A space-medicine laboratory studies how the body weakens in long bed rest, and whether short spells of artificial gravity help. It needs a short-arm human centrifuge: a rotor that carries two lying and two seated subjects, heads toward the axis, so that the load runs from head to foot.

Staff must see, hear and monitor every subject (ECG and blood pressure), also after a stop. One lying subject pedals during the run; another watches images with the turning room hidden. Each subject can stop the machine by hand. It must not turn while anything adjustable is unsecured.

It stands in a dry, heated room on a concrete floor that may be drilled. The laboratory's control cabinet, outside the swept circle, offers 400 V, isolated 230 V, 24 V, 5 V, Ethernet and cooling water.

| Target | Value |
|---|---|
| Subjects | 4, up to 140 kg each, 1.5 to 1.95 m tall; one place may be empty |
| Speed | 40 rpm, held for an hour |
| Load at a lying subject's feet | at least 4 g |
| Run-up; emergency stop | within 60 s; within 20 s |
| Body angle, set at rest | beds from level to at least 40° head up; seats recline at least 40° |
| Distance from axis | adjustable by at least 350 mm |
| Resetting one place, subject aboard | within 2 minutes |
| Swept circle; height | at most 6.5 m; 2.5 m |
| Mass without subjects and cabinet | at most 1,700 kg |
| Noise at a subject's head | at most 60 dB(A) |
| Safety | IEC 60601-1; no single fault defeats the stop or hides the speed (ISO 13849-1) |
| Volume | 2 a year |
| Build cost | at most €250,000 each |

The designer's answer:

**What 40 rpm does to people and steel**

40 rpm is 4.19 rad/s, so the acceleration is 17.5 m/s² for each metre of radius. 4 g at the feet needs 2.24 m. I let each place's pivot travel from 1,210 to 1,650 mm and put the bed's footplate 1,045 mm beyond it. Outermost, the feet are at 2,695 mm, which gives 4.8 g. With the footplate slid 300 mm in for a short subject it is still 4.3 g.

A 140 kg subject centred over the pivot pulls 140 × 17.5 × 1.65 = 4.04 kN. I take 4.2 kN on a footplate; with the bed at 15°, weight adds and it reaches about 4.4 kN. The machine's other hard case is one empty place. It is worst with a seat, where an upright subject's weight lies about 0.3 m beyond the pivot. The missing 140 × 17.5 × 1.95 = 4.8 kN, about 1.07 m above the floor, and the missing 1.37 kN of weight together tip the column with 4.8 × 1.07 + 1.37 × 1.95 = 7.8 kN m. Fifteen M20 anchors hold the base. Counting only the eleven on the 820 mm circle, the worst one sees about 3.7 kN. An empty place left innermost, opposite an outermost one, adds 160 × 17.5 × 0.44 = 1.2 kN of pull, and nearly a quarter to this and to the bearing and shaft figures below.

**Places that tilt on command**

Free-swinging places would need no tilt drive, but speed would then choose the body angle, and the study wants to choose it. So each place hangs on two 35 mm pins and a 24 V rod actuator turns it through 45°. Its 10 kN on a lever arm of at least 233 mm gives 2,330 N m. Moving at rest needs far less; holding at speed decides the size. I estimate 2.5 kN m at a pivot, and the self-locking actuator holds 13 kN × 0.233 m = 3.0 kN m. A 16 mm lock pin backs it up in holes every 15°.

The pivots stand 865 mm high. At 45° a bed's foot end then clears the floor by 156 mm, and a level bed's head end passes over the electronics on the hub.

For the radius, each carriage runs on two size 30 ball rails. A Tr30x6 screw moves it at 10 mm/s, driven by a geared 150 W motor. The gearbox's 12 N m at 35% efficiency gives 4.4 kN, much more than a level rail asks. The screw's real work is holding. Place and carriage pull about 9 kN, or 33 MPa at the root of the M20x1 thread, where the screw's locknut takes the pull. Its thrust bearings sit at the hub end, so that pull puts the screw in tension and it cannot buckle. A second lock pin drops into the arm. All four places share arm, carriage and drives, which turns one-offs into batches of eight a year.

**Arms**

Each arm is a welded 6061 box: a 20 mm deck, two 200 × 50 × 5 mm beams and two ribs. I estimate 8.8 kN m at the root, from weight and from outward pulls high above the deck. That is 24 MPa at the root weld (364 cm³) and about 40 MPa where the beams have both windows and lock holes (202 cm³, with some 8 kN m left there). The same sections in steel would weigh about 133 kg an arm against 46 kg, and take the machine to 1.8 t, over the limit. Thinner steel might get under it, but weight out there also has to be stopped. The rail seats are milled after welding, since welding moves them.

**Turning without teeth**

I estimate 320 N m of drag at full speed, about 1.3 kW. A small motor with a gearbox would do it for less money, but its teeth would mesh under people who are listening and being measured. I use a frameless torque motor on the shaft itself: 700 N m continuous with water in its jacket.

Four loaded places give 4 × 300 kg × 1.65² = 3,270 kg m²; hub and arms bring my estimate to 3,750. Even with full drag all the way, run-up takes 3,750 × 4.19 / 380 = 41 s. The spring-applied 1,200 N m brake alone stops it in 13 s, and closes when power fails.

The motor's air gap is 1 mm a side. A welded column would pull the bearing seats out of line, so the column is a tube with ground ends, screwed and dowelled between two ground plates. Two 32028 taper roller bearings sit back to back, about 337 mm apart. With one place empty the upper one carries some 22 kN, and the 140 mm shaft with its 70 mm bore sees about 23 MPa there. The lower cone slides. A locknut draws it against a spacer and a shim that is peeled until 0.05 mm of preload remains.

**Beds and seats**

A bed is a folded 4 mm tray on two 80 × 60 mm beams. Its footplate slides on acetal glides, and two 16 mm pins lock it into racks. At 2.2 kN each they see 11 MPa. With the footplate set to suit, the heads of 1.5 and 1.95 m subjects lie only 150 mm apart, so one hood with a screen covers both. The shorter one's eyes are only some 30 mm inside its front edge, so the room would show past it. A black cloth therefore runs from that edge to the upper belt, held by hook-and-loop tape; how well it hides the room and lets air in is to be tested. It also keeps light out: a stop cuts the screen's supply, and staff then can't see that subject through the camera under the hood. The camera there needs its own infrared light. The other bed carries a bought pedal ergometer. The seats are bought buckets in welded frames. Their foot boards move in 50 mm steps, and a swinging canopy carries lamp and camera.

**Making two a year**

No mould or casting pattern pays at this number. Plates are laser-cut, sheets folded, beams sawn from stock sections, and round pieces turned from bar. Accuracy comes from machining after welding and from reaming dowel holes through both pieces once they are set true. That saves jigs, but the marked pieces stay a set, so a spare has to be fitted.

**Power, signals, assembly**

A fixed standpipe runs up through the hollow shaft to a 36-way slip ring. It brings isolated 230 V, earth, two stop channels, the lock chain and Ethernet. One conduit runs along each arm and loops to its place. All 14 lock pins have switches in one chain, and the rotor only turns while it is closed. Two read heads measure speed. Cameras, intercom and patient monitors stay on a supply that a stop does not cut.

The column is built on a bench and bolted down, then the hub. Arms follow in opposite pairs, then the electrics, the places and balancing. A hatch shows the brake's gaps. The motor is the awkward one: hub and arms must come off, and the column must leave the floor, to reach it.

**Check**

- Four subjects of 140 kg, one place empty: met for shaft, arms, screws and footplate pins on the loads above. The steel ones stay under 40 MPa and yield above 300. The arms see 40 MPa, or some 120 at the edge of a lock hole, where 6061-T6 yields at about 240, and 24 at the root weld, where heat leaves about 115. The anchors' hold isn't shown: the laboratory must state the concrete's strength and thickness, then their depth can be worked out. The root weld's fatigue and the load on the rails must be worked out too; the other lock pins, brackets, seat frames and vibration to be tested.
- Stature: beds met, with 2,134 mm from the camera at the head end to the footplate; seats to be tested with people at both ends.
- 40 rpm for an hour: met on estimated drag, 320 of 700 N m; heating to be tested.
- Feet: met with the bed level and outermost, 4.3 to 4.8 g on the footplate and about 4.2 g on the pedals, or 4.0 g at the inner end of each turn, 2.25 m from the axis. That takes a boom of 1,205 mm; one of 765 mm would hold the pedals 0.49 m further in, at 3.3 and 3.1 g. So far out, a 1.5 m subject's shoulders lie only some 0.2 m headward of the pivot, and the upper belt, at 292 mm, could lie across the neck. The trays therefore have a second pair of holes for it, at 90 mm.
- Run-up 41 s, stop 13 s with the brake alone, or 3,750 × 4.19 / 2,500 = 6.3 s when the motor brakes at its peak too: met on estimated inertia; to be tested.
- Angle: met, 45° for beds and seats, but locked only every 15°. A bed's angle also limits speed. Above about 29 rpm at 30°, or 22 rpm at 45°, an outermost subject lifts off the mattress into the belts. In an outermost seat the subject comes off the backrest into the harness above about 15 rpm upright, or 38 rpm fully reclined. So the run plan pairs angle with speed, and the cabinet caps the speed by each place's tilt potentiometer and radius encoder. A fully reclined seat may still run outermost at 40 rpm: with the back 70° from upright and the subject's weight 1.72 m from the axis, the harness holds only 140 × (17.5 × 1.72 × cos 70° − 9.81 × sin 70°) = 150 N.
- Distance from axis: met, 440 mm, locked every 40 mm.
- Resetting: 44 s for radius plus 40 s for tilt. That leaves 36 s for handling two lock pins; to be tested.
- Swept circle: met, 2 × (1.65 + 1.38) = 6.06 m, worst at the top of the pedals' post with that bed outermost and tilted 45°. Height: met, about 2.2 m at the hood of a bed tilted 45°.
- Mass: met at an estimated 1,450 kg; to be weighed.
- Pedalling: missed at full speed. With the feet on the pedals, only the belts across the body keep the subject from sliding outward. It needs a support at the hips that takes 5 kN: the pedals draw a short subject's weight some 0.2 m beyond the pivot, which gives 140 × 17.5 × 1.85 = 4.5 kN, and a bed at 15° adds to it. The legs press on the pedals as well, with about 30 kg at some 2.1 m: 30 × 17.5 × 2.1 = 1.1 kN. Boom, shield and clamps are to be worked out for that together with the support. So far out, the subject's weight and pull also add 1.37 × 0.2 + 0.49 × 0.35 = 0.45 kN m at the pivots, and the long boom some 0.1 kN m. With the 2.5 kN m above that makes about 3.0 kN m, all that the actuator holds, so the tilt drive and its lock pin are to be worked out for it too. How a subject pedals against it is to be tested.
- No turning while anything is unsecured: met for radius, tilt, footplates and canopies; missed for hood, sliders, instrument arm and the seats' foot boards and camera arms, whose clamps and screws have no switches and must be checked by hand. Switched pins in the lock chain must replace them, and fixed brackets the camera arms; belt buckles need switches too. Where the pins sit and how all these leads reach the junction boxes is to be worked out.
- Seeing, hearing and monitoring, also after a stop: met at three places, each with a camera with intercom and an ECG and blood pressure module on the uncut supply; under the hood the same holds, except that seeing after a stop is missed until the infrared light is in.
- Stopping by hand: met, with one stop grip at each bed and two at each seat; reach to be tested with short and tall people.
- Noise: to be tested.
- IEC 60601-1 and ISO 13849-1: missed as long as one fault can hide the speed; the rest to be tested. Isolated supply, earth to every place, two stop channels and two read heads serve them. Each head has its own socket, so that one pulled plug can't silence both. But both read one bonded ring, a common fault still to be analysed. One head needs its own ring, screwed on; its place is to be worked out, as only 8 mm are free between the present ring and the hub. With the brake alone, one fault could defeat the stop, so the motor brakes too: at its 1,300 N m peak, 3,750 × 4.19 / 1,300 = 12 s. A stop therefore leaves the inverter on until the rotor stands, but cuts it at once if the rotor doesn't slow; whether motor and inverter bear that peak for 12 s is to be tested.
- Two a year: met by processes without tooling.
- Cost: not costed; the parts and work must be priced against the €250,000 before release. Shared arms and carriages, stock sections, bought seats and the absence of tooling serve it; the torque motor works against it.

The model that follows doesn't have the hip support with its stronger boom, the switched pins and buckles, the fixed camera brackets, the infrared light under the hood or the second ring yet. I won't release it before all of them are in.

design.py (build123d, millimetres) builds the pieces and their assembly, and ends with product, the parts list, where each made piece names the folder of its shop programs. Its other words: bodies: what moves as one, the first standing still; joins: how the copies of a body hold; joints: a tree, each at 0 in the pose drawn; loops: pins that close a linkage; couples: gears, screws, belts and cables; cables: drawn only; order: each copy with the way it comes from, and how far; show: about six seconds of the product at work; stands: false if it is held, hung or bolted down; mounted: what a wall, door or bench holds; carries: the load of its use; yearly: how many are made in a year; spec: the ratings, loads, sizes and flows of such a product; drives: what moves each axis; tools: tool points with their payload; tolerances: datums, sizes and fits that matter, by piece. Part 1 of 5:

FILE: design.py
"""Short-arm human centrifuge: two tilting beds and two reclining seats on one rotor."""

import math
from collections import defaultdict
from itertools import pairwise

from build123d import *


UP, DOWN, OUTWARD, INWARD, LEFT, RIGHT = (0, 0, 1), (0, 0, -1), (1, 0, 0), (-1, 0, 0), (0, 1, 0), (0, -1, 0)
LOW, HIGH = (Align.CENTER, Align.CENTER, Align.MIN), (Align.CENTER, Align.CENTER, Align.MAX)
SIDES = (-1, 1)


def both(size):
    return (-size, size)


def grid(xs, ys):
    return [(x, y) for x in xs for y in ys]


def polar(radius, angle):
    return (radius * math.cos(math.radians(angle)), radius * math.sin(math.radians(angle)))


def bolt_circle(d, count, start=0):
    return [polar(d / 2, start + 360 * k / count) for k in range(count)]


def level(points, z):
    return [(x, y, z) for x, y in points]


def sideways(points, y):
    return [(x, y, z) for x, z in points]


def across(points, x):
    return [(x, y, z) for y, z in points]


def shifted(points, by):
    return [(x + by[0], y + by[1]) for x, y in points]


# Metric threads and fasteners
PITCH = {3: 0.5, 4: 0.7, 5: 0.8, 6: 1, 8: 1.25, 10: 1.5, 12: 1.75, 16: 2, 20: 1.5, 24: 2}
CLEAR = {3: 3.4, 4: 4.5, 5: 5.5, 6: 6.6, 8: 9, 10: 11, 12: 13.5, 16: 17.5, 20: 22}
CAP_HEAD = {3: (5.5, 2.5), 4: (7, 3), 5: (8.5, 4), 6: (10, 5), 8: (13, 6), 10: (16, 8), 12: (18, 10), 16: (24, 14)}  # ISO 4762: head, key
BUTTON_HEAD = {4: (7.6, 2.5), 5: (9.5, 3), 6: (10.5, 4), 8: (14, 5), 10: (17.5, 6)}  # ISO 7380: head, key
LOCK_NUT = {16: (24, 14.8, 19.6)}  # ISO 7040: flats, thread, height
SUNK_HEAD = 2.24  # ISO 10642, times the thread
DOWEL_D, DOWEL_L = 12, 30
# Dowel holes are drilled and reamed through both pieces, screwed together and set true; the pieces are marked and stay a set
REAMED_TOGETHER = [["Column lid", "Column tube"], ["Column floor", "Column tube"],  # with both bearing seats clocked in line
                   ["Tilt bracket", "Side plate"], ["Foot angle", "Side plate"],  # with a mandrel through both pivot bores
                   ["Top plate", "Drive block"], ["Root plate", "Hub wall"]]
EDGE_BREAK = 0.3  # on cut edges that a hand meets
BUSH_GRIP = 0.08  # bushes are this much larger than their H7 seats
LEAD_IN, KEY_HOLE = 0.5, 16  # a key hole lets an M8 screw and its key pass

# Earth screws M4 and conduit clips
BASE_EARTH, DECK_EARTH, BOX_EARTH, LUG_L, LUG_T = (300, -42), (170, -118), (170, 100), 20, 2
CONDUIT_D, CLIP, CLIP_T, ARM_CLIPS, CARRIAGE_CLIP = 20, (35, 18), 3, (500, 660, 820), (-540, -165)  # clip: from its screw to the conduit

# Floor plate and cable duct
FLOOR_D, FLOOR_T = 900, 25
TONGUE_X, TONGUE_W = 670, 280
CHANNEL_X, CHANNEL_W, FLOOR_WELL = 400, 50, 220  # cable way to the middle
ANCHORS = bolt_circle(820, 12)[1:] + grid((530, 630), both(100))
DUCT_X, DUCT_W, DUCT_H, DUCT_T, DUCT_LIP = (240, 440), 160, 46, 2, 26
DUCT_SCREWS = grid((270, 410), both(95))
SOCKET_PLATE_T, SOCKET_Z = 5, 24
SOCKETS = {"Socket": (-52, 23, 20), "Signal socket": (0, 17, 16), "Rotor socket": (52, 27, 25), "Speed socket": (24, 12, 12)}  # place, size, thread; four sizes, so that no plug fits another's socket

# Column: a tube with ground ends, screwed and dowelled between two ground plates
FOOT_D, FOOT_BORE, FOOT_T = 470, 310, 40
FOOT_SCREWS = bolt_circle(430, 12, 15)
COLUMN_D, COLUMN_BORE, COLUMN_H, PLATE_T = 380, 340, 306, 24
COLUMN_Z = FLOOR_T + FOOT_T
COLUMN_FLOOR_Z = COLUMN_Z + PLATE_T
COLUMN_TOP = COLUMN_FLOOR_Z + COLUMN_H + PLATE_T
CABLE_NOTCH = (144, 188, 50)  # from, to, width
LID_SCREWS, LID_DOWELS = bolt_circle(360, 12, 15), bolt_circle(360, 2, 90)
HATCH_Y, HATCH_Z, HATCH, HATCH_WINDOW, HATCH_SCREWS = 180, 172, (120, 96, 3), (80, 64), grid(both(50), both(36))  # at the back, facing the brake's gaps
HATCH_FLAT, HATCH_R, LEVER_SLOT = HATCH[1] + 4, 12, (36, 12)
WATER_Z, WATER_THREAD, WATER_HOLE = (260, 340), 12, 20  # to the motor's jacket, at the back

# Main bearings 32028, each in its own grease room
MAIN_BEARING = (140, 210, 45, 34)  # bore, outside, width, width of the cup
HOUSING_D, HOUSING_FLANGE_D, HOUSING_FLANGE_T, HOUSING_L, HOUSING_NOSE = 240, 290, 15, 71, (214, 20)
CUP_DEPTH, HOUSING_BORE, CAGE_ROOM, SEAL_SHOULDER = 46, 190, 8, 172
GREASE_Z, GREASE_THREAD, GREASE_WAY, GREASE_PIPE_L = -HOUSING_FLANGE_T / 2, (8, 8), 4, 92  # thread M8x1 and its depth
CAP_T, CAP_PILOT, CAP_BORE, CAP_COUNTERBORE = 18, 3, 180, (20, 12)
CAP_SCREWS, JACKING_HOLES = bolt_circle(264, 6, 45), bolt_circle(264, 3, 75)
SEAL, INNER_SEAL = (160, 190, 15), (150, 180, 15)
UPPER_FACE, LOWER_FACE = COLUMN_TOP + HOUSING_FLANGE_T, COLUMN_Z - HOUSING_FLANGE_T
UPPER_CUP, LOWER_CUP = UPPER_FACE - CUP_DEPTH, LOWER_FACE + CUP_DEPTH

# Main shaft and what it carries, as heights over the floor
SHAFT_D, SHAFT_BORE, SHAFT_END, SHAFT_RELIEF, SHAFT_RELIEF_D = 140, 70, 27, (52, 57), 136.8
SHAFT_M6, SHAFT_G6, SHAFT_THREAD = SHAFT_D + 0.025, SHAFT_D - 0.04, SHAFT_D - 0.1  # tight under the upper cone only; the lower one slides, to be set
SLIDING_BORE, PILOT_PLAY, CUP_SEAT = SHAFT_D + 0.05, 0.1, MAIN_BEARING[1] - 0.04  # G7 in what slides on, N7 under the cups
SHAFT_FLANGE_D, SHAFT_FLANGE_Z, SHAFT_TOP, SPIGOT_D, SPIGOT_H = 280, 454, 480, 160, 15
SHAFT_SCREWS = bolt_circle(240, 12, 15)
KEY_W, KEY_H, KEY_SUNK, KEYWAY_TO = 36, 20, 12, 78.4  # DIN 6885
MAIN_KEY = (150, 180)  # lower end, length: one key under brake and motor
MAIN_NUT = (140, 180, 22)  # locknut KM28, M140x2
SLEEVE_D, SLEEVE_L, SPACER_L, SHIM_T = INNER_SEAL[0], 28, 50, 2  # the cones bear on 153 at most; the shim is peeled until the tight nut gives 0.05 of preload

# Torque motor, brake, encoder and slip ring
STATOR_D, STATOR_BORE, STATOR_L, JACKET_BORE, STACK_TOP, WINDING_H = 330, 262, 180, 300, -18, 11
STATOR_SCREWS, STATOR_PILOT = bolt_circle(314, 12, 15), 4
STATOR_Z = COLUMN_TOP - PLATE_T + STATOR_PILOT
ROTOR_D, ROTOR_BORE, ROTOR_L = 260, 220, 150
ROTOR_Z = STATOR_Z + STACK_TOP - ROTOR_L
ROTOR_SCREWS = bolt_circle(240, 8, 22.5)
ROTOR_HUB_D, ROTOR_FLANGE_D, ROTOR_FLANGE_T = 184, 256, 15
BRAKE_D, BRAKE_BORE, BRAKE_H, RELEASE_Z = 300, 186, 105, 64
BRAKE_DISC, BRAKE_DISCS, BRAKE_GAP = (260, 7.5), (70, 85), 0.25  # two discs that float on the hub's splines; the gap lies on each side of each, when released
BRAKE_SCREWS = bolt_circle(280, 6, 45)
BRAKE_HUB_D, BRAKE_HUB_L, BRAKE_HUB_SCREW, SPLINES = 170, 48, 42, (12, 20, 182, 36)  # splines: count, width, outside, length
BRAKE_HUB_Z = LOWER_CUP + SPACER_L + SHIM_T
ENCODER, ENCODER_Z = (276, 300, 14), 458  # bore, outside, width; on the shaft's flange
HEAD_X, HEAD_W, HEAD_T, HEAD_SCREWS, HEAD_ANGLES = (151, 171), 44, 10, grid((161,), both(16)), (30, 60)
HEAD_Z = ENCODER_Z + (ENCODER[2] - HEAD_T) / 2
POT_D, POT_H, POT_WALL = 210, 36, 10  # the standpipe's flange closes the lower bearing
PIPE_D, PIPE_WALL, PIPE_L, PIPE_Z = 50, 4, 756, LOWER_FACE - POT_H
PIPE_PLUG, PIPE_GRIP = (46, 10, 20), 1  # head, its height, depth in the pipe; its soft stem is this much wider than the bore
SLIP_D, SLIP_CORE, SLIP_BORE, SLIP_L, SLIP_FACE, SLIP_SCREW_Z = 120, 70, 50.8, 200, -2, 7
SLIP_RINGS = (80, 14 - SLIP_L, -14)  # the case runs on its own bearings, at both ends of the rings
SLIP_PIN, TORQUE_ARM_SCREWS, TORQUE_ARM_T, TORQUE_SLOT = (0, -48), grid(both(10), (-105,)), 2, (16, 8.7)  # the slot only drives the pin round, and lets the ring float

# Hub; from here on heights count from the arms' decks, DECK_Z over the floor
DECK_Z = 490
HUB_W, HUB_FLOOR_T, HUB_WALL_T, HUB_TOP, HUB_LID_T, HUB_MOUTH = 440, 25, 20, 245, 12, 300
HUB_FLOOR = SHAFT_TOP + HUB_FLOOR_T - DECK_Z
HUB_CABLE_HOLES, HUB_CABLE_D = grid(both(160), both(160)), 44
MOTOR_WINDOW = 80

# Rotor electrics
ROTOR_DECK_W, ROTOR_DECK_T, ROTOR_DECK_BORE = 480, 10, 190
ROTOR_DECK_Z = HUB_TOP + HUB_LID_T + ROTOR_DECK_T
ROTOR_DECK_EAR = [(240, 160), (430, 320), (620, 320), (620, 460), (430, 460), (160, 240)]
ROTOR_DECK_SCREWS = grid(both(180), both(180))
HUB_BOX_W, HUB_BOX_L, HUB_BOX_H, HUB_BOX_T = 430, 470, 130, 2
HUB_BOX_SCREWS = grid(both(229), both(120))
HUB_BOX_GLANDS, GLAND_THREAD = grid(both(170), (45,)), 16
BOARD_SIZE, BOARD_T, STANDOFF_H = (100, 80), 1.6, 10
BOARD_HOLES = grid(both(45), both(35))
BOARDS = {"right bed": (158, -45), "far seat": (158, 45), "left bed": (-158, 45), "near seat": (-158, -45)}
PLACE_EARTHS = {name: (math.copysign(185, x), math.copysign(96, y)) for name, (x, y) in BOARDS.items()}
INSTRUMENTS = {  # middle, size, feet
    "Power supply": ((0, 165), (225, 124, 41), grid(both(75), both(25))),
    "Network switch": ((-75, -170), (130, 90, 35), grid(both(45), (0,))),
    "Safety relay": ((75, -170), (110, 90, 45), grid(both(35), (0,))),
    "Fuse block": ((-170, -127), (50, 30, 25), grid(both(15), (0,))),
    "Battery": ((528, 390), (155, 120, 205), grid(both(55), both(40))),
    "Medical amplifier": ((-522, 390), (155, 120, 205), grid(both(55), both(40))),
}
BLUE_UNIT, BLUE_UNIT_FEET = (130, 95, 110), grid(both(30), (0,))
UNIT_BRACKET_X, UNIT_BRACKET_W, UNIT_BRACKET_T, UNIT_SHELF = 515, 90, 4, (262, 370, 177)  # from, to, height
UNIT_BRACKET_SCREWS = grid((485, 545), (216,))

# Arm: x from the spin axis
ROOT_T, ROOT_W, ROOT_Z = 20, 430, (-40, 225)
ROOT_X, ARM_END = HUB_W // 2 + ROOT_T, 1250
ARM_L = ARM_END - ROOT_X
ROOT_SCREWS = grid(both(60), (45, 195)) + grid(both(175), (135, 195))
ROOT_DOWELS = grid(both(60), (125,))
DECK_W, DECK_T, RAIL_SEAT = 456, 20, 1
DECK_WINDOWS, DECK_WINDOW, DECK_HOLDS = (800, 1100), (190, 120), grid((1222,), both(38))
RIB_W, RIB_T = 50, 20
BEAM_Y, BEAM_W, BEAM_H, BEAM_WALL = 110, 50, 200, 5
BEAM_WINDOW, BEAM_WINDOW_R = (510, 145, 360, 60), 12  # middle, height, length, width
RADIUS_HOLES = range(495, 936, 40)
RAIL_Y, RAIL_X, RAIL_L, RAIL_W, RAIL_H, RAIL_SINK = 175, 810, 840, 28, 26, 12  # size 30
RAIL_SCREWS = [RAIL_X + 80 * k for k in range(-5, 6)]
SEAT_CUTTER, SEAT_RUN_OUT = 40, 380  # each rail seat is two lanes of a face mill, which end before the root plate
SEAT_LANES = (RAIL_Y - RAIL_W / 2 + SEAT_CUTTER / 2, DECK_W / 2 - SEAT_CUTTER / 2 + 5)
BLOCK_L, BLOCK_W, BLOCK_H, BLOCK_SCREWS = 97.4, 60, 45, grid(both(20), both(20))
END_STOP_T, END_STOP_W, END_STOP_EAR, END_STOP_NOTCH = 15, 390, 100, 72
END_STOP_SCREWS = grid((-120, -50, 50, 120), (-DECK_T / 2,))
BUFFER, BUFFERS, BUFFER_POST = (25, 20), grid(both(170), (52,)), (30, 160)
SWITCHES, SWITCH_Z = grid((788, 862), (-214,)), (-50, 42)  # a foot angle covers one or both, until it is 2 into a buffer

# Screw drive
SCREW_Z, SCREW_D, SCREW_LEAD, JOURNAL_D, COUPLED_D = 50, 30, 6, 20, 14
THRUST_X, THRUST_W, THRUST_H, THRUST_BORE = (580, 630), 100, 88, 40
THRUST_BEARING = (20, 47, 15.25, 12)  # 30204
THRUST_SEAT = THRUST_BEARING[1] - 0.02  # N7
THRUST_SCREWS = grid((THRUST_X[0] + 12, THRUST_X[1] - 12), both(38))
SCREW_NUT, SCREW_END = (20, 32, 10), 542
COUPLING_X, COUPLING_D, COUPLING_L = 516, 40, 50
MOTOR_X, MOTOR_PLATE_T, MOTOR_PLATE_W, MOTOR_PILOT, MOTOR_SHAFT_L = 500, 12, 84, 40, 38  # far enough out to be drawn off its coupling and lifted
MOTOR_BODY = [(62, 70), (60, 125), (44, 30)]  # gearbox, motor, encoder
MOTOR_SCREWS, MOTOR_PLATE_SCREWS = bolt_circle(52, 4, 45), grid((MOTOR_X + MOTOR_PLATE_T / 2,), both(30))
END_BUSH = (20, 23, 15, 30, 1.5)  # bore, outside, length, flange, its thickness
NUT_D, NUT_FLANGE_D, NUT_FLANGE_T, SAFETY_NUT_L, NUT_SCREWS = 45, 72, 14, 25, bolt_circle(58, 4, 45)
NUT_SEAT, NUT_HOLE = NUT_D + 2, 7.5  # the nut finds its screw before it is tightened, with the carriage innermost

# Carriage: x from the pivot
PIVOT_Z = 375
CARRIAGE_X, CARRIAGE_Z, CARRIAGE_TOP = (-790, -220), BLOCK_H - RAIL_SEAT, 205
BLOCKS = (-730, -480)
ANGLE_X, ANGLE_W, ANGLE_H, ANGLE_T = (-790, -420), 80, 110, 15
SIDE_Y, SIDE_T, TOP_T = 220, 15, 20
ANGLE_SCREWS, ANGLE_DOWELS = grid((-710, -605, -500), (130,)), grid((-755, -455), (85,))
BRACKET_SCREWS, BRACKET_DOWELS = grid((-391, -286), (130,)), [(-380, 80), (-250, 80), (-250, 172)]
TOP_SCREWS = (-765, -635, -505, -375, -245)
TOP_RIB, TOP_RIB_Y, TOP_RIB_SCREWS = (550, 15, 70), 48.5, (-765, -660, -560, -480, -360, -245)  # they spread the drive block's moment over the whole plate
BRACKET_T = 20
BRACKET_Y = SIDE_Y - BRACKET_T
BRACKET_OUTLINE = [(-415, 50), (-115, 50), (-70, 102), (104, 145), (80, 310), (36, 420), (-45, 420), (-154, 300), (-205, CARRIAGE_TOP), (-415, CARRIAGE_TOP)]
ACCESS_D, CRANK_HOLE = 36, (-448, 0)  # for the actuator's pins and its hand crank
DRIVE_BLOCK_X, DRIVE_BLOCK_W, DRIVE_BLOCK_Z, EAR_Z, EYE_GAP = (-560, -520, -478), 80, 8, 88, 40
DRIVE_BLOCK_SCREWS, DRIVE_BLOCK_DOWELS = grid((-545, -492), both(30)), grid((-538,), both(12))
REAR_PIN, PIN_D = (-500, 110), 20
PLUNGER_THREAD, PLUNGER_TRAVEL, LOCK_HOLE = 24, 16, 17
CANOPY_PLUNGER_THREAD, CANOPY_PLUNGER_TRAVEL = 16, 8
PLUNGERS = {"Plunger": (PLUNGER_THREAD, BRACKET_T, 16, PLUNGER_TRAVEL), "Canopy plunger": (CANOPY_PLUNGER_THREAD, 7.5, 8, CANOPY_PLUNGER_TRAVEL)}  # thread, its length, pin, travel
RADIUS_LOCK = (-715, BEAM_Y)

# Pivot, lever and actuator, shared by beds and seats
PIVOT_D, PIVOT_L, PIVOT_FLANGE_D, PIVOT_FLANGE_T, PIVOT_SCREWS = 35, 45, 80, 8, bolt_circle(60, 3, 90)
PIVOT_BUSH = (35, 39, 20, 47, 2)
CHEEK_Y, CHEEK_T = 177.5, 20
TORQUE_TUBE_D, TORQUE_TUBE_WALL = 70, 8
LEVER_L, LEVER_T, LEVER_HUB, LEVER_EYE = 260, 20, 55, 25
TILT, SECTOR_R, LOCK_R, STOP_R, STOP_SLOT, TILT_STEP, OVERRUN = 45, 170, 145, 95, 17, 15, 1
LEVER_PIN = (polar(LEVER_L, -90 - TILT / 2)[0], PIVOT_Z + polar(LEVER_L, -90 - TILT / 2)[1])
ACTUATOR_L, ACTUATOR_STROKE, ACTUATOR_EYE, ACTUATOR_ROD, ACTUATOR_TUBE = 398, 205, 39, 36, 54  # pin to pin, drawn in; its end switches trip 0.8 degrees past each end of the tilt
ACTUATOR_GEARS, ACTUATOR_OFFSET, ACTUATOR_MOTOR = (30, 85, 62), 55, (52, 115)  # gearbox: from, to, width
TRAY_GROMMET, SEAT_GROMMET, GROMMET_LIP = (24, 30), (10, 14), 1.5  # bore, hole
JUNCTION_BOX, JUNCTION_SCREWS = (200, 118, 75), grid(both(80), (30,))
PATIENT_MODULE, PATIENT_SCREWS = (180, 50, 35), [(x, 0) for x, _ in JUNCTION_SCREWS]
BED_RADIUS, SEAT_RADIUS, RADIUS_ENDS = 1490, 1650, (1210, 1650)  # of the pivots; between these buffers no place reaches another at any tilt, with the canopies locked down

# Bed: x from the pivot toward the feet, z toward the subject
BED_BEAM_X, BED_BEAM_W, BED_BEAM_H, BED_BEAM_WALL = (-860, 1000), 80, 60, 8
BED_BEAM_Y = CHEEK_Y - BED_BEAM_W / 2
PLUG_GRIP = 0.1  # tube plugs are this much wider than the tube
TIES, TIE_W, TIE_H, TIE_WALL = (-760, 900), 60, 40, 4
BED_SECTOR_BACK = [(150, 40), (150, 90), (-262, 90), (-262, 40), (-45, -55)]
TRAY_X, TRAY_FOOT, TRAY_Z, TRAY_W, TRAY_T = (-1155, 1165), 1103, (100, 330), 600, 4
TRAY_INSIDE, TRAY_SQUARE = TRAY_W / 2 - TRAY_T, 12
TRAY_SCREWS = grid(range(-780, 821, 400), both(BED_BEAM_Y))
GRIPS, GRIP_L, GRIP_DEPTH, GRIP_R, TRIM = (-408, 425), 150, 58, 22, (8, 1.5)  # edge trim: width, thickness
SLIDER_SLOT, FOOT_SLOT = (-265, 15, 278), (630, 1010, 255)  # from, to, height
KNOB_PITCH = 80
HANDRAIL_L, HANDRAIL_W, HANDRAIL_H, HANDRAIL_R, HANDRAIL_SCREWS = 2310, 16, 25, 4, range(-1100, 1101, 440)
HANDRAIL_Z, HANDRAIL_HOLE = TRAY_Z[1] - HANDRAIL_H / 2, 6  # the tray's holes are wide for so long a row
BED_RIBS, BED_RIB_H, BED_RIB_FLANGE, BED_RIB_L = range(-1050, 951, 400), 68, 45, 570
BED_BOARD_X, BED_BOARD_W, BED_BOARD_T = (-1145, 1090), 570, 5
BED_BOARD_Z = TRAY_Z[0] + TRAY_T + BED_RIB_H + BED_BOARD_T
BED_BOARD_SCREWS = grid([x + 28 for x in BED_RIBS], both(230))
MATTRESS_W, MATTRESS_T = 560, 60
BELTS, BELT_SPARE, BELT_W, BELT_Z, BELT_END = (-292, 250), -90, 50, 196, 12  # spare: the upper belt's place for a short subject on the pedals
EARTH_SCREW = (-126, 149)  # for the bonding lead of a medical device
FOOTPLATE_Z, FOOTPLATE_T, FOOTPLATE_PEAK, HAND_SLOT = (243, 323, 537), 15, 320, (100, 30)  # bottom, sides, peak: 300 over the mattress
FOOT_CHEEK_L, FOOT_CHEEK_W, FOOT_CHEEK_GAP, FOOT_CHEEK_SCREWS = 230, 36, 0.7, grid((-25,), (257, 309))  # gap: to the tray's wall
GLIDE, GLIDE_PLAY, GLIDE_SCREWS = (14, 50), 0.2, both(50)  # an acetal channel round the rack: depth, height
GLIDE_SEAT = GLIDE[1] + GLIDE_PLAY  # the cheek's groove takes the strip as it is sold
GUIDE_SCREW, GUIDE_SUNK = (8, 10, 6, 11), 5  # ISO 7379: shoulder, its length, thread, its length; the head stands 0.3 off the wall
RACK_L, RACK_H, RACK_T, RACK_Z, RACK_HOLES, RACK_SCREWS = 540, 40, 10, 290, range(-150, 151, 50), (-240, -125, -25, 25, 125, 240)
BED_GRIP, GRIP_BRACKET, GRIP_BRACKET_SCREWS = (150, 285), (20, 68, 50, 45), both(13)  # under the subject's hand; bracket: thickness, reach, height, place of the grip
SLIDER_L, SLIDER_Z, SLIDER_T, SLIDER_POSTS, SLIDER_DEPTH = 140, (248, 328), 16, both(52), 24
SLIDERS = {"right bed": SLIDER_SLOT[0] + KNOB_PITCH / 2, "left bed": SLIDER_SLOT[1] - KNOB_PITCH / 2}
STOP_BOX, STOP_BOX_AT, STOP_BOX_SCREWS = (50, 56, 50), (-517, 272), grid(both(15), (0,))
BED_CAMERA_Z = 295

# Black hood of the left bed
HOOD_KNOBS = grid((-990, -823), (275,))
HOOD_PEGS, HOOD_PEG, HOOD_SLIDE = grid((-1080, -680), (272,)), (12, 10), 14  # the hood hooks on them before its knobs go in
HOOD_FOOT = [(-1134, 250), (-615, 250), (-615, 480), (-1169, 480), (-1178, 440), (-1160, 335), (-1134, 335)]
HOOD_FOOT_T, HOOD_T, HOOD_Z, HOOD_FRONT, HOOD_BACK = 10, 2, (425, 760), -612, (-1186, -1113)  # back: at the bottom, at the top
HOOD_SCREWS = grid((-1045, -735), (465,))
CLOTH_X, CLOTH_Z, CLOTH_T = (-642, -300), (334, 470), 1  # from, to; lower edge, height over the chest
SPEAKER, SPEAKER_AT, SPEAKER_SCREWS = (340, 220, 30), (-890, 625), grid(both(155), (-35, 90))
SPEAKER_HOLES, SPEAKER_HOLE = grid(range(-90, 91, 30), range(-80, 11, 30)), 10
SCREEN, SCREEN_X, SCREEN_SCREWS = (310, 380, 45), -850, grid(both(50), both(50))  # VESA 100

# Arm rest of the left bed, instrument arm of the right bed
REST_ROD_D, REST_ROD, REST_BEND, REST_PAD = 16, (89, 170, 200), 40, (60, 170)  # stem, riser, bar
REST_THREAD, REST_SUNK, REST_SLIDER_T, JAM_NUT = 34, 20, 32, (24, 8)
SHIELD_T, SHIELD = 10, [(-310, 248), (-110, 248), (-110, 570), (-78, 793), (-248, 800), (-310, 480)]
SHIELD_SCREW = -125
POST_W, POST_WALL = 50, 4
BOOM_FROM, BOOM_L, BOOM_ANGLE = (-250, 358), 1205, 21  # to the cross tube, which brings the post over the middle of the bed
BOOM_Y = TRAY_INSIDE - SHIELD_T - POST_W / 2
BOOM_POST, BOOM_CLAMPS, BOOM_BOLTS = (-130, 260), (-105, 0), (40, 170)  # along the post, from the cross tube
POST_SLEEVE = (8.4, 16, POST_W - POST_WALL + 1)  # bore, outside, length: screw and knob clamp the far wall only
POST_PLATE = (-125, 45, 80, 15)  # from, to, width, thickness
CROSS_TUBE_Y = (POST_W / 2 + POST_PLATE[3], BOOM_Y - POST_W / 2)

# Seat: x from the pivot toward the feet; the back leans by RECLINE, and sizes on it go along it and forward
RECLINE = 25
SEAT_PLATE_X, SEAT_PLATE_W, SEAT_PLATE_T, SEAT_Z = (110, 560), 570, 12, -80
SEAT_SCREWS = grid((170, 500), both(130))
CHEEK_BOOM = [(60, -185), (225, -245), (280, -305), (540, -305), (560, -280), (560, SEAT_Z - SEAT_PLATE_T), (100, SEAT_Z - SEAT_PLATE_T), (65, -30)]
CHEEK_STUB = [(40, 45), (200, 30), (200, -30), (10, -50)]
POST, HARNESS_BAR_L, HARNESS_Y, SEAT_JUNCTION, SEAT_EARTH = (60, 465), 650, 71, 320, 445
HARNESS_BAR = POST[1] + POST_W / 2
SEAT_REAR = 78
SEAT_BACK = [(-90, 222, 170, 60), (60, 226, 190, 70), (250, 232, 170, 62), (310, 262, 170, 58), (350, 335, 180, 55), (430, 356, 188, 55), (500, 338, 165, 55), (572, 292, 125, 55),
             (590, 180, 85, 58), (640, 160, 78, 62), (712, 112, 72, 62), (728, 80, 55, 48)]  # along, half width, reach of the wings, padding
SEAT_PAN = [(115, 205, 150, 70), (170, 230, 230, 70), (330, 230, 190, 78), (490, 230, 160, 105), (560, 224, 135, 108), (578, 200, 100, 80)]
HARNESS = [(-20, 0, 0), (140, 0, 0), (172, -12, 8), (186, -50, 38), (184, -130, 76), (186, -260, 50), (190, -450, -44)]  # forward, along from the slot, outward
WEBBING, BUCKLE_PAD = 1.5, (110, 96)
LAP_X, LAP_Y, LAP_Z, LAP_END = 150, 245, 98, (36, 4)
LAP_SCREWS = grid((LAP_X,), both(LAP_Y + 22))
BOX_X, BOX_W, BOX_Z, BOX_T, BOX_LID_T = (260, 1000), 325, (-360, -184), 5, 8
BOX_END_X, BOX_WINDOW, BOX_WINDOW_Z = 990, (228, 67), -268
WEIGHT, WEIGHT_SCREWS = (260, 135, 15), [(-79, -318), (79, -318), (0, -217)]
PACKER_AT, PACKER = (405, -248), (230, 85)
TRACK_X, TRACK_Y, TRACK_W, TRACK_T, TRACK_HOLES = (620, 980), 110, 30, 12, range(645, 946, 50)
FOOT_Z = BOX_Z[1] + BOX_LID_T + TRACK_T
FOOT_ANGLE_X, FOOT_ANGLE, FOOT_ANGLE_T, FOOT_ANGLE_SCREWS = 980, 110, 10, grid(TRACK_HOLES[-2:], both(TRACK_Y))
FOOT_BOARD_W, FOOT_BOARD_TOP, FOOT_BOARD_T = (388, 338), 205, 10
FOOT_PLATE_Y, FOOT_PLATE_W, FOOT_PLATE_Z, FOOT_PLATE_T = 104, 100, (-142, 200), 5
FOOT_SCREW_Z, STRAP_SLOT, STRAP_SLOT_Y, STRAP_SLOT_Z = (-126, -75), (42, 12), (15, 130), 72
STRAP_HOLES, STRAP_HOLE = grid((68, 102), (66, 88)), 6
CONSOLE_X, CONSOLE_T, CONSOLE_END_T = (200, 500), 4, 5
CONSOLE = [(275, SEAT_Z), (385, 13), (414, 244), (240, 244)]
CONSOLE_STRUT, CONSOLE_STRUT_T, CONSOLE_VENT = [(250, 76), (394, 172), (400, 226), (250, 130)], 15, (349, 42)
STRUT_SLOT, STRUT_SLOT_AT = (28, 15), (372, 183)
GRIP_AT, GRIP_BLOCK, GRIP_D, GRIP_H = (450, 366), (90, 80, 20), 36, 150
SEAT_CABLE_HOLES = grid((GRIP_AT[0],), both(256))
ARM_PAD_AT, ARM_PAD = (298, 324), (190, 150, 10)

# Canopy
CANOPY_X, CANOPY_Y, CANOPY_Z, CANOPY_T = (-390, -160, -90), (200, 322), (615, 868, 977), 3  # back, crease, mouth; back, mouth; bottom, back, mouth
CANOPY_PIVOT, CANOPY_SWING, CANOPY_ARM_W, CANOPY_ARM_T = (-125, 665), 45, 60, 8  # it swings back for getting in; the spin presses it forward on its stop screws
CANOPY_EYE, CANOPY_STOP, CANOPY_SLOT, CANOPY_BOSS, CANOPY_BORE = 50, 36, 8.8, (40, 12), 10.2  # radii of the arm's eye and of its stop slot
CANOPY_LOCK_R, CANOPY_LOCK_ANGLE, CANOPY_LOCK_HOLE, CANOPY_LOCK_W, LOCK_PLATE_T = 70, 165, 8.5, 32, 8
CANOPY_LOCK = polar(CANOPY_LOCK_R, CANOPY_LOCK_ANGLE)
LAMP_SPACER = (6.4, 24, 4)  # bore, outside, height
LIGHT_BAR, LIGHT_WINDOW, LIGHT_BAR_SCREWS = (60, 492, 66), (392, 16, 11), grid((CANOPY_PIVOT[0],), both(120))  # window: width, height, middle
CAMERA_MOUNT = (-120, -178)
CAMERA_ARM = [(0, 0, -30), (90, 30, -95), (190, 100, -105), (310, 195, -185), (420, 195, -335)]  # its joints, from the mount; the lens stands 400 before the headrest


# Features that many pieces share. Flat pieces have their top face on z = 0.
def facing(points, way):
    return [Plane(Vector(p), z_dir=way).location for p in points]


def drill(points, d, depth, way=UP):
    """Plain holes, from a face that looks that way."""
    with Locations(*facing(points, way)):
        Cylinder(d / 2, depth, align=HIGH, mode=Mode.SUBTRACT)


def tap_blind(points, d, depth, way=UP):
    """Tapped holes whose core hole goes three pitches deeper."""
    drill(points, d, depth, way)
    drill(points, d - PITCH[d], depth + 3 * PITCH[d], way)


def countersink(points, d, depth, way=UP, hole=None):
    drill(points, hole or CLEAR[d], depth, way)
    with Locations(*facing(points, way)):
        Cone(d / 2, d * SUNK_HEAD / 2, d * (SUNK_HEAD - 1) / 2, align=HIGH, mode=Mode.SUBTRACT)


def outline(points, radius):
    """A polygon with rounded corners."""
    with BuildSketch() as shape:
        Polygon(*points, align=None)
        if radius:
            fillet(shape.vertices(), radius)
    return shape.sketch


def folded(points, t, r):
    """The section of a bent sheet: points along one face, with the metal on their left; r is the inside radius."""
    line = [Vector(p) for p in points]
    ways = [(b - a).normalized() for a, b in pairwise(line)]
    lefts = [Vector(-w.Y, w.X) for w in ways]
    other = [line[0] + lefts[0] * t, *(p + (m + n) * (t / (1 + m.dot(n))) for p, (m, n) in zip(line[1:], pairwise(lefts))), line[-1] + lefts[-1] * t]
    with BuildSketch() as shape:
        Polygon(*line, *other[::-1], align=None)
        for p, q, (a, b) in zip(line[1:], other[1:], pairwise(ways)):
            turns_left = a.cross(b).Z > 0
            fillet(shape.vertices().sort_by_distance(p)[0], r + t if turns_left else r)
            fillet(shape.vertices().sort_by_distance(q)[0], r if turns_left else r + t)
    return shape.sketch


def break_edges(sheet, t, size):
    """Chamfers the edges cut so far in a plate or folded sheet, on both faces. Size 0 leaves them as the laser cuts them."""
    beside = defaultdict(list)
    for face in sheet.faces():
        for edge in face.edges():
            beside[edge].append(face)
    sharp = [edge for edge, faces in beside.items() if faces[0].normal_at(edge @ 0.5).dot(faces[-1].normal_at(edge @ 0.5)) < 0.99]
    if size:
        chamfer([edge for edge in sharp if abs(edge.length - t) > 0.001], size)


def box_section(w, h, wall):
    with BuildSketch(Plane.YZ) as shape:
        Rectangle(w, h)
        Rectangle(w - 2 * wall, h - 2 * wall, mode=Mode.SUBTRACT)
    return shape.sketch


def turn(outside, inside=(), edge=LEAD_IN):
    """Revolves steps of (diameter, from, to) about z, less such steps inside, with a lead-in on each outer corner."""
    with BuildSketch(Plane.XZ) as half:
        for steps, mode in ((outside, Mode.ADD), (inside, Mode.SUBTRACT)):
            for d, z0, z1 in steps:
                with Locations((0, z0)):
                    Rectangle(d / 2, z1 - z0, align=Align.MIN, mode=mode)
        faces, near = half.faces(), 0.005
        corners = [v for v in half.vertices() if v.X > near and sum(f.is_inside((v.X + x, v.Y + y)) for f in faces for x, y in grid(both(near), both(near))) == 1]
        sharp = [v for v in corners if all(e.length > 2 * edge for e in half.edges() if e.distance_to(v) < near)]
        chamfer(sharp, edge)
    revolve(half.sketch, Axis.Z)


def keyway(z0, z1):
    with Locations((0, 0, z0)):
        Box(KEYWAY_TO, KEY_W, z1 - z0, align=(Align.MIN, Align.CENTER, Align.MIN), mode=Mode.SUBTRACT)


def sector_holes(down):
    """Bush seat, lock holes and stop slot of a nacelle; down is the angle at which the lock pin stands."""
    drill([(0, 0)], PIVOT_BUSH[1], CHEEK_T)
    drill([polar(LOCK_R, down - a) for a in range(0, TILT + 1, TILT_STEP)], LOCK_HOLE, CHEEK_T)
    with BuildSketch() as slot:
        SlotArc(Edge.make_circle(STOP_R, start_angle=down - TILT - OVERRUN, end_angle=down + OVERRUN), STOP_SLOT)
    extrude(slot.sketch, CHEEK_T, DOWN, mode=Mode.SUBTRACT)


def sector_outline(down, rest):
    """The fan under the lock holes, closed by the corners in rest."""
    start, end = polar(SECTOR_R, down - TILT - 12), polar(SECTOR_R, down + 12)
    with BuildSketch() as shape:
        with BuildLine():
            ThreePointArc(start, polar(SECTOR_R, down), end)
            Polyline(end, *rest, start)
        make_face()
        fillet(shape.vertices(), 10)
    return shape.sketch


def on_back(along, forward):
    """A place on the seat's back, as x and z."""
    (ax, az), (fx, fz) = polar(along, 90 + RECLINE), polar(forward, RECLINE)
    return (ax + fx, az + fz)


# Base
def make_floor_plate(edge=EDGE_BREAK):
    with BuildPart() as plate:
        with BuildSketch() as plan:
            Circle(FLOOR_D / 2)
            Rectangle(TONGUE_X, TONGUE_W, align=(Align.MIN, Align.CENTER))
            fillet(plan.vertices().filter_by_position(Axis.X, FLOOR_D / 4, TONGUE_X), 40)
            SlotCenterPoint((CHANNEL_X / 2, 0), (CHANNEL_X, 0), CHANNEL_W, mode=Mode.SUBTRACT)
            Circle(FLOOR_WELL / 2, mode=Mode.SUBTRACT)
        extrude(amount=-FLOOR_T)
        break_edges(plate, FLOOR_T, edge)
        drill(ANCHORS, CLEAR[20], FLOOR_T)
        drill(FOOT_SCREWS, 16, FLOOR_T)
        tap_blind(DUCT_SCREWS, 6, 12)
        tap_blind([BASE_EARTH], 4, 10)
    return plate.part


def make_duct_cover(edge=EDGE_BREAK):
    y = DUCT_W / 2
    with BuildPart() as cover:
        hat = folded([(-y - DUCT_LIP, 0), (-y, 0), (-y, DUCT_H), (y, DUCT_H), (y, 0), (y + DUCT_LIP, 0)], DUCT_T, DUCT_T)
        extrude(Plane.YZ.offset(DUCT_X[0]) * hat, DUCT_X[1] - DUCT_X[0], OUTWARD)
        break_edges(cover, DUCT_T, edge)
        drill(level(DUCT_SCREWS, DUCT_T), CLEAR[6], DUCT_T)
    return cover.part


def make_socket_plate():
    with BuildPart() as plate:
        with BuildSketch():
            RectangleRounded(DUCT_W, DUCT_H, DUCT_T + 1, align=(Align.CENTER, Align.MIN))
        extrude(amount=-SOCKET_PLATE_T)
        for y, _, thread in SOCKETS.values():
            drill([(y, SOCKET_Z)], thread, SOCKET_PLATE_T)
    return plate.part


def make_foot_ring():
    _, far, width = CABLE_NOTCH
    with BuildPart() as ring:
        with BuildSketch():
            Circle(FOOT_D / 2)
            Circle(FOOT_BORE / 2, mode=Mode.SUBTRACT)
            RectangleRounded(far, width, 10, align=(Align.MIN, Align.CENTER), mode=Mode.SUBTRACT)
        extrude(amount=-FOOT_T)
        drill(FOOT_SCREWS, CLEAR[16], FOOT_T)
        countersink(level(LID_SCREWS, -FOOT_T), 10, FOOT_T, DOWN)
        drill([(0, FOOT_D / 2, GREASE_Z)], GREASE_THREAD[0] + 2, FOOT_D / 2, LEFT)
    return ring.part


def make_column_tube():
    """It stands at its height over the floor."""
    with BuildPart() as tube:
        with Locations((0, 0, COLUMN_FLOOR_Z)):
            Cylinder(COLUMN_D / 2, COLUMN_H, align=LOW)
        drill([(0, 0, COLUMN_FLOOR_Z)], COLUMN_BORE, COLUMN_H, DOWN)
        for way, z in ((DOWN, COLUMN_FLOOR_Z), (UP, COLUMN_FLOOR_Z + COLUMN_H)):
            tap_blind(level(LID_SCREWS, z), 10, 20, way)
            drill(level(LID_DOWELS, z), DOWEL_D, DOWEL_L / 2, way)
        back = Plane((0, HATCH_Y, HATCH_Z), x_dir=OUTWARD, z_dir=LEFT)
        with BuildSketch(back):
            Rectangle(COLUMN_D, HATCH_FLAT)
        extrude(amount=COLUMN_D / 2 - HATCH_Y, mode=Mode.SUBTRACT)
        with BuildSketch(back):
            RectangleRounded(*HATCH_WINDOW, HATCH_R)
        extrude(amount=-HATCH_Y, mode=Mode.SUBTRACT)
        tap_blind(sideways(shifted(HATCH_SCREWS, (0, HATCH_Z)), HATCH_Y), 5, 9, LEFT)
        drill(sideways(grid((0,), WATER_Z), COLUMN_D / 2), WATER_HOLE, COLUMN_D / 2, LEFT)
    return tube.part


def make_hatch_cover():
    with BuildPart() as cover:
        with BuildSketch():
            RectangleRounded(*HATCH[:2], 6)
            with Locations((0, COLUMN_FLOOR_Z + RELEASE_Z - HATCH_Z)):
                SlotOverall(*LEVER_SLOT, rotation=90, mode=Mode.SUBTRACT)
        extrude(amount=-HATCH[2])
        drill(HATCH_SCREWS, CLEAR[5], HATCH[2])
    return cover.part


def make_column_floor():
    near, _, width = CABLE_NOTCH
    with BuildPart() as plate:
        with BuildSketch():
            Circle(COLUMN_D / 2)
            with Locations((near, 0)):
                RectangleRounded(COLUMN_BORE / 2 - near, width, 8, align=(Align.MIN, Align.CENTER), mode=Mode.SUBTRACT)
        extrude(amount=-PLATE_T)
        drill([(0, 0)], HOUSING_D, PLATE_T)
        drill([(-x, y) for x, y in CAP_SCREWS], 12, PLATE_T)
        drill(BRAKE_SCREWS, 10, PLATE_T)
        drill(LID_SCREWS, CLEAR[10], PLATE_T)
        drill(LID_DOWELS, DOWEL_D, PLATE_T)
    return plate.part


HEAD_BOLTS = [tuple(Vector(p).rotate(Axis.Z, angle))[:2] for angle in HEAD_ANGLES for p in HEAD_SCREWS]


def make_column_lid():
    with BuildPart() as lid:
        Cylinder(COLUMN_D / 2 + 10, PLATE_T, align=HIGH)
        drill([(0, 0)], HOUSING_D, PLATE_T)
        drill([(0, 0, -PLATE_T)], STATOR_D, STATOR_PILOT, DOWN)
        drill(CAP_SCREWS, 12, PLATE_T)
        drill(STATOR_SCREWS, CLEAR[8], PLATE_T)
        drill(LID_SCREWS, CLEAR[10], PLATE_T)
        drill(LID_DOWELS, DOWEL_D, PLATE_T)
        tap_blind(HEAD_BOLTS, 4, 11)
    return lid.part


def make_head_block():
    with BuildPart() as block:
        with Locations((HEAD_X[0], 0, 0)):
            Box(HEAD_X[1] - HEAD_X[0], HEAD_W, HEAD_Z - COLUMN_TOP, align=(Align.MIN, Align.CENTER, Align.MAX))
        drill(HEAD_SCREWS, CLEAR[4], HEAD_Z - COLUMN_TOP)
    return block.part


GREASE_PORT = (0, HOUSING_FLANGE_D / 2, GREASE_Z)


def make_bearing_housing():
    (nose, nose_l), (thread, depth) = HOUSING_NOSE, GREASE_THREAD
    with BuildPart() as housing:
        turn([(HOUSING_FLANGE_D, -HOUSING_FLANGE_T, 0), (HOUSING_D - PILOT_PLAY, nose_l - HOUSING_L, 0), (nose, -HOUSING_L, 0)],
             [(CUP_SEAT, -CUP_DEPTH, 0), (HOUSING_BORE, -CUP_DEPTH - CAGE_ROOM, 0), (SEAL_SHOULDER, -HOUSING_L, 0), (INNER_SEAL[1], -HOUSING_L, INNER_SEAL[2] - HOUSING_L)], 1)
        drill(CAP_SCREWS, CLEAR[12], HOUSING_FLANGE_T)
        for d, reach in ((thread, depth), (thread - 1, depth + 3), (GREASE_WAY, HOUSING_FLANGE_D / 2)):
            drill([GREASE_PORT], d, reach, LEFT)
    return housing.part


def cap_holes():
    drill(level(CAP_SCREWS, CAP_T), CLEAR[12], CAP_T)
    drill(level(CAP_SCREWS, CAP_T), *CAP_COUNTERBORE)
    drill(level(JACKING_HOLES, CAP_T), 10, CAP_T)


def make_bearing_cap():
    with BuildPart() as cap:
        turn([(HOUSING_FLANGE_D, 0, CAP_T), (CUP_SEAT - PILOT_PLAY, -CAP_PILOT, 0)],
             [(SEAL[1], CAP_T - SEAL[2], CAP_T), (CAP_BORE, 0, CAP_T), (MAIN_BEARING[1] - 10, -CAP_PILOT, 0)])
        cap_holes()
    return cap.part


def make_main_shaft():
    collar = UPPER_CUP + MAIN_BEARING[2]
    with BuildPart() as shaft:
        turn([(SHAFT_THREAD, SHAFT_END, SHAFT_RELIEF[0]), (SHAFT_RELIEF_D, *SHAFT_RELIEF), (SHAFT_G6, SHAFT_RELIEF[1], UPPER_CUP), (SHAFT_M6, UPPER_CUP, collar),
              (SEAL[0], collar, SHAFT_FLANGE_Z), (SHAFT_FLANGE_D, SHAFT_FLANGE_Z, ENCODER_Z), (ENCODER[0] - PILOT_PLAY, ENCODER_Z, SHAFT_TOP), (SPIGOT_D - PILOT_PLAY, SHAFT_TOP, SHAFT_TOP + SPIGOT_H)],
             [(SHAFT_BORE, SHAFT_END, SHAFT_TOP + SPIGOT_H)], 1.5)
        drill(level(SHAFT_SCREWS, SHAFT_TOP), 16, SHAFT_TOP - SHAFT_FLANGE_Z)
        with BuildSketch(Plane.YZ.offset(SHAFT_D / 2 - KEY_SUNK)):
            with Locations((0, MAIN_KEY[0] + MAIN_KEY[1] / 2)):
                SlotOverall(MAIN_KEY[1], KEY_W, rotation=90)
        extrude(amount=KEY_SUNK, mode=Mode.SUBTRACT)
    return shaft.part


def make_rotor_hub():
    low, high = BRAKE_HUB_Z + BRAKE_HUB_L - ROTOR_Z, UPPER_CUP - SLEEVE_L - ROTOR_Z
    with BuildPart() as hub:
        turn([(ROTOR_HUB_D, low, high), (ROTOR_FLANGE_D, -ROTOR_FLANGE_T, 0), (ROTOR_BORE - PILOT_PLAY, 0, ROTOR_FLANGE_T)], [(SLIDING_BORE, low, high)], 1)
        drill(ROTOR_SCREWS, CLEAR[8], ROTOR_FLANGE_T)
        keyway(low, high)
    return hub.part


def make_preload_spacer():
    with BuildPart() as spacer:
        turn([(SLEEVE_D, 0, SPACER_L)], [(SLIDING_BORE, 0, SPACER_L)], 1)
    return spacer.part


def make_seal_sleeve():
    with BuildPart() as sleeve:
        turn([(SLEEVE_D, 0, SLEEVE_L)], [(SLIDING_BORE, 0, SLEEVE_L)], 1)
    return sleeve.part


def make_standpipe():
    with BuildPart() as pipe:
        Cylinder(PIPE_D / 2, PIPE_L, align=LOW)
        drill([(0, 0)], PIPE_D - 2 * PIPE_WALL, PIPE_L, DOWN)
    return pipe.part


def make_standpipe_flange():
    """A pot over the locknut, centred in the lower bearing housing."""
    with BuildPart() as flange:
        turn([(HOUSING_FLANGE_D, 0, CAP_T), (CUP_SEAT - PILOT_PLAY, -CAP_PILOT, 0), (POT_D, 0, POT_H)],
             [(MAIN_BEARING[1] - 10, -CAP_PILOT, 0), (POT_D - 2 * POT_WALL, 0, POT_H - POT_WALL), (PIPE_D + 0.3, 0, POT_H)])
        cap_holes()
    return flange.part


def make_torque_arm():
    with BuildPart() as arm:
        with BuildSketch():
            with Locations((0, (SLIP_PIN[1] + TORQUE_ARM_SCREWS[0][1]) / 2)):
                RectangleRounded(36, 80, 8)
            with Locations(SLIP_PIN):
                SlotOverall(*TORQUE_SLOT, rotation=90, mode=Mode.SUBTRACT)
        extrude(amount=-TORQUE_ARM_T)
        drill(TORQUE_ARM_SCREWS, CLEAR[5], TORQUE_ARM_T)
    return arm.part


# Hub and rotor electrics
def make_hub_floor():
    with BuildPart() as plate:
        Box(HUB_W, HUB_W, HUB_FLOOR_T, align=HIGH)
        drill([(0, 0)], SPIGOT_D, HUB_FLOOR_T)
        drill(SHAFT_SCREWS, CLEAR[16], HUB_FLOOR_T)
        drill(HUB_CABLE_HOLES, HUB_CABLE_D, HUB_FLOOR_T)
    return plate.part


def make_hub_wall(edge=EDGE_BREAK):
    with BuildPart() as wall:
        with BuildSketch():
            with Locations((-HUB_W / 2, HUB_FLOOR)):
                Rectangle(HUB_W - HUB_WALL_T, HUB_TOP - HUB_FLOOR, align=Align.MIN)
            with Locations((0, HUB_FLOOR)):
                SlotCenterToCenter(2 * (SCREW_Z - HUB_FLOOR), MOTOR_WINDOW, rotation=90, mode=Mode.SUBTRACT)
        extrude(amount=-HUB_WALL_T)
        break_edges(wall, HUB_WALL_T, edge)
        drill(ROOT_SCREWS, 16, HUB_WALL_T)
        drill(ROOT_DOWELS, DOWEL_D, HUB_WALL_T)
    return wall.part


def make_hub_lid():
    with BuildPart() as lid:
        with BuildSketch():
            RectangleRounded(HUB_W - HUB_WALL_T, HUB_W - HUB_WALL_T, 5)
            Circle(HUB_MOUTH / 2, mode=Mode.SUBTRACT)
        extrude(amount=-HUB_LID_T)
        drill(ROTOR_DECK_SCREWS, 8, HUB_LID_T)
    return lid.part


BOARD_POSTS = [p for middle in BOARDS.values() for p in shifted(BOARD_HOLES, middle)]
INSTRUMENT_SCREWS = [p for middle, _, feet in INSTRUMENTS.values() for p in shifted(feet, middle)]


def make_rotor_deck():
    edge = ROTOR_DECK_W / 2
    with BuildPart() as deck:
        extrude(outline([(-edge, -edge), (edge, -edge), *ROTOR_DECK_EAR, *[(-x, y) for x, y in ROTOR_DECK_EAR[::-1]]], 20), ROTOR_DECK_T, DOWN)
        drill([(0, 0)], ROTOR_DECK_BORE, ROTOR_DECK_T)
        drill(ROTOR_DECK_SCREWS, CLEAR[8], ROTOR_DECK_T)
        drill(HUB_BOX_SCREWS + TORQUE_ARM_SCREWS, 5, ROTOR_DECK_T)
        drill(BOARD_POSTS, 3, ROTOR_DECK_T)
        drill([DECK_EARTH, *PLACE_EARTHS.values()], 4, ROTOR_DECK_T)
        countersink(level(INSTRUMENT_SCREWS, -ROTOR_DECK_T), 4, ROTOR_DECK_T, DOWN)
    return deck.part


def make_hub_box(edge=EDGE_BREAK):
    x, lip = HUB_BOX_W / 2, ROTOR_DECK_W / 2
    with BuildPart() as box:
        hat = folded([(-lip, 0), (-x, 0), (-x, HUB_BOX_H), (x, HUB_BOX_H), (x, 0), (lip, 0)], HUB_BOX_T, HUB_BOX_T)
        extrude(Plane.XZ * hat, HUB_BOX_L / 2, both=True)
        break_edges(box, HUB_BOX_T, edge)
        drill(level(HUB_BOX_SCREWS, HUB_BOX_T), CLEAR[5], HUB_BOX_T)
    return box.part


def make_hub_box_end():
    with BuildPart() as end:
        with BuildSketch():
            RectangleRounded(HUB_BOX_W, HUB_BOX_H, HUB_BOX_T + 1, align=(Align.CENTER, Align.MIN))
            with Locations((0, HUB_BOX_H / 2)), GridLocations(16, 0, 15, 1):
                SlotOverall(80, 6, rotation=90, mode=Mode.SUBTRACT)  # vents
        extrude(amount=-2 * HUB_BOX_T)
        drill(HUB_BOX_GLANDS, GLAND_THREAD, 2 * HUB_BOX_T)
        drill([BOX_EARTH], 4, 2 * HUB_BOX_T)
    return end.part


def make_driver_board():
    with BuildPart() as board:
        with BuildSketch():
            Rectangle(*BOARD_SIZE)
        extrude(amount=BOARD_T)
        drill(level(BOARD_HOLES, BOARD_T), 3.2, BOARD_T)
    return board.part

def make_unit_bracket(edge=EDGE_BREAK):
    (near, far, high), t = UNIT_SHELF, UNIT_BRACKET_T
    with BuildPart() as bracket:
        section = folded([(RAIL_Y + RIB_W / 2 + 6, -DECK_T - t), (near, -DECK_T - t), (near, high - t), (far, high - t)], t, t + 1)
        extrude(Plane.YZ.offset(UNIT_BRACKET_X) * section, UNIT_BRACKET_W / 2, both=True)
        break_edges(bracket, t, edge)
        drill(level(UNIT_BRACKET_SCREWS, -DECK_T), CLEAR[6], t)
        drill(level(shifted(BLUE_UNIT_FEET, (UNIT_BRACKET_X, (near + far) / 2)), high), CLEAR[4], t)
    return bracket.part


# Arm
def make_root_plate():
    with BuildPart() as plate:
        with BuildSketch(), Locations((0, ROOT_Z[0])):
            RectangleRounded(ROOT_W, ROOT_Z[1] - ROOT_Z[0], 10, align=(Align.CENTER, Align.MIN))
        extrude(amount=-ROOT_T)
        drill([(0, SCREW_Z)], MOTOR_WINDOW - 6, ROOT_T)
        drill(ROOT_SCREWS, CLEAR[16], ROOT_T)
        drill(ROOT_DOWELS, DOWEL_D, ROOT_T)
        countersink(level(BUFFERS, -ROOT_T), 8, ROOT_T, DOWN)
    return plate.part


def make_arm_deck():
    with BuildPart() as deck:
        with BuildSketch():
            with Locations((ROOT_X, 0)):
                Rectangle(ARM_L, DECK_W, align=(Align.MIN, Align.CENTER))
            with Locations(*grid(DECK_WINDOWS, (0,))):
                RectangleRounded(*DECK_WINDOW, 25, mode=Mode.SUBTRACT)
        extrude(amount=-DECK_T)
        with BuildSketch():  # rail seats, each with a shoulder
            for y in [side * lane for side in SIDES for lane in SEAT_LANES]:
                SlotCenterPoint((ARM_END, y), (SEAT_RUN_OUT, y), SEAT_CUTTER)
        extrude(amount=-RAIL_SEAT, mode=Mode.SUBTRACT)
        drill(grid(RAIL_SCREWS, both(RAIL_Y)), 8, DECK_T)
        drill(THRUST_SCREWS + DECK_HOLDS, CLEAR[10], DECK_T)
        drill(MOTOR_PLATE_SCREWS, CLEAR[6], DECK_T)
        drill(SWITCHES, 12, DECK_T)
        drill(UNIT_BRACKET_SCREWS, 6, DECK_T)
        tap_blind(across(END_STOP_SCREWS, ARM_END), 10, 24, OUTWARD)
        tap_blind(sideways(grid(ARM_CLIPS, (-DECK_T / 2,)), -DECK_W / 2), 6, 12, RIGHT)
    return deck.part


def make_arm_rib():
    with BuildPart() as rib:
        Box(ARM_L, RIB_W, RIB_T, align=(Align.MIN, Align.CENTER, Align.MAX))
    return rib.part


BEAM_ACCESS = (RADIUS_ENDS[1] + REAR_PIN[0], REAR_PIN[1])


def make_arm_beam():
    x, z, length, width = BEAM_WINDOW
    with BuildPart() as beam:
        extrude(Pos(ROOT_X, 0, BEAM_H / 2) * box_section(BEAM_W, BEAM_H, BEAM_WALL), ARM_L, OUTWARD)
        with BuildSketch(Plane.XZ), Locations((x, z)):
            RectangleRounded(length, width, BEAM_WINDOW_R)
        extrude(amount=BEAM_W, both=True, mode=Mode.SUBTRACT)
        drill(level(grid(RADIUS_HOLES, (0,)), BEAM_H), LOCK_HOLE, BEAM_WALL)
        drill(sideways([BEAM_ACCESS], BEAM_W / 2), ACCESS_D, BEAM_W, LEFT)
    return beam.part


def make_buffer_post():
    d, length = BUFFER_POST
    with BuildPart() as post:
        Cylinder(d / 2, length, align=LOW)
        tap_blind([(0, 0)], 8, 18, DOWN)
        tap_blind([(0, 0, length)], 6, 14)
    return post.part


def make_end_stop():
    inner, outer = BEAM_Y - BEAM_W / 2, BEAM_Y + BEAM_W / 2
    half = [(END_STOP_W / 2, ROOT_Z[0]), (END_STOP_W / 2, END_STOP_EAR), (outer, END_STOP_EAR), (outer, BEAM_H), (inner, BEAM_H), (inner, END_STOP_NOTCH)]
    with BuildPart() as stop:
        extrude(outline(half + [(-y, z) for y, z in half[::-1]], 8), END_STOP_T, DOWN)
        drill([(0, SCREW_Z)], END_BUSH[1], END_STOP_T)
        drill(END_STOP_SCREWS, CLEAR[10], END_STOP_T)
        drill(BUFFERS, 6, END_STOP_T)
    return stop.part


def make_thrust_housing():
    length = THRUST_X[1] - THRUST_X[0]
    with BuildPart() as housing:
        with Locations((0, THRUST_H / 2 - SCREW_Z, 0)):
            Box(THRUST_W, THRUST_H, length, align=HIGH)
        drill([(0, 0)], THRUST_BORE, length)
        drill([(0, 0)], THRUST_SEAT, THRUST_BEARING[2])
        drill([(0, 0, -length)], THRUST_SEAT, THRUST_BEARING[2], DOWN)
        tap_blind([(y, -SCREW_Z, x - THRUST_X[1]) for x, y in THRUST_SCREWS], 10, 24, RIGHT)
    return housing.part


def make_motor_plate():
    with BuildPart() as plate:
        with BuildSketch() as shape:
            with Locations((0, THRUST_H / 2 - SCREW_Z)):
                Rectangle(MOTOR_PLATE_W, THRUST_H)
            fillet(shape.vertices().group_by(Axis.Y)[-1], 20)
        extrude(amount=-MOTOR_PLATE_T)
        drill([(0, 0)], MOTOR_PILOT, MOTOR_PLATE_T)
        drill(MOTOR_SCREWS, CLEAR[5], MOTOR_PLATE_T)
        tap_blind([(y, -SCREW_Z, -MOTOR_PLATE_T / 2) for _, y in MOTOR_PLATE_SCREWS], 6, 14, RIGHT)
    return plate.part
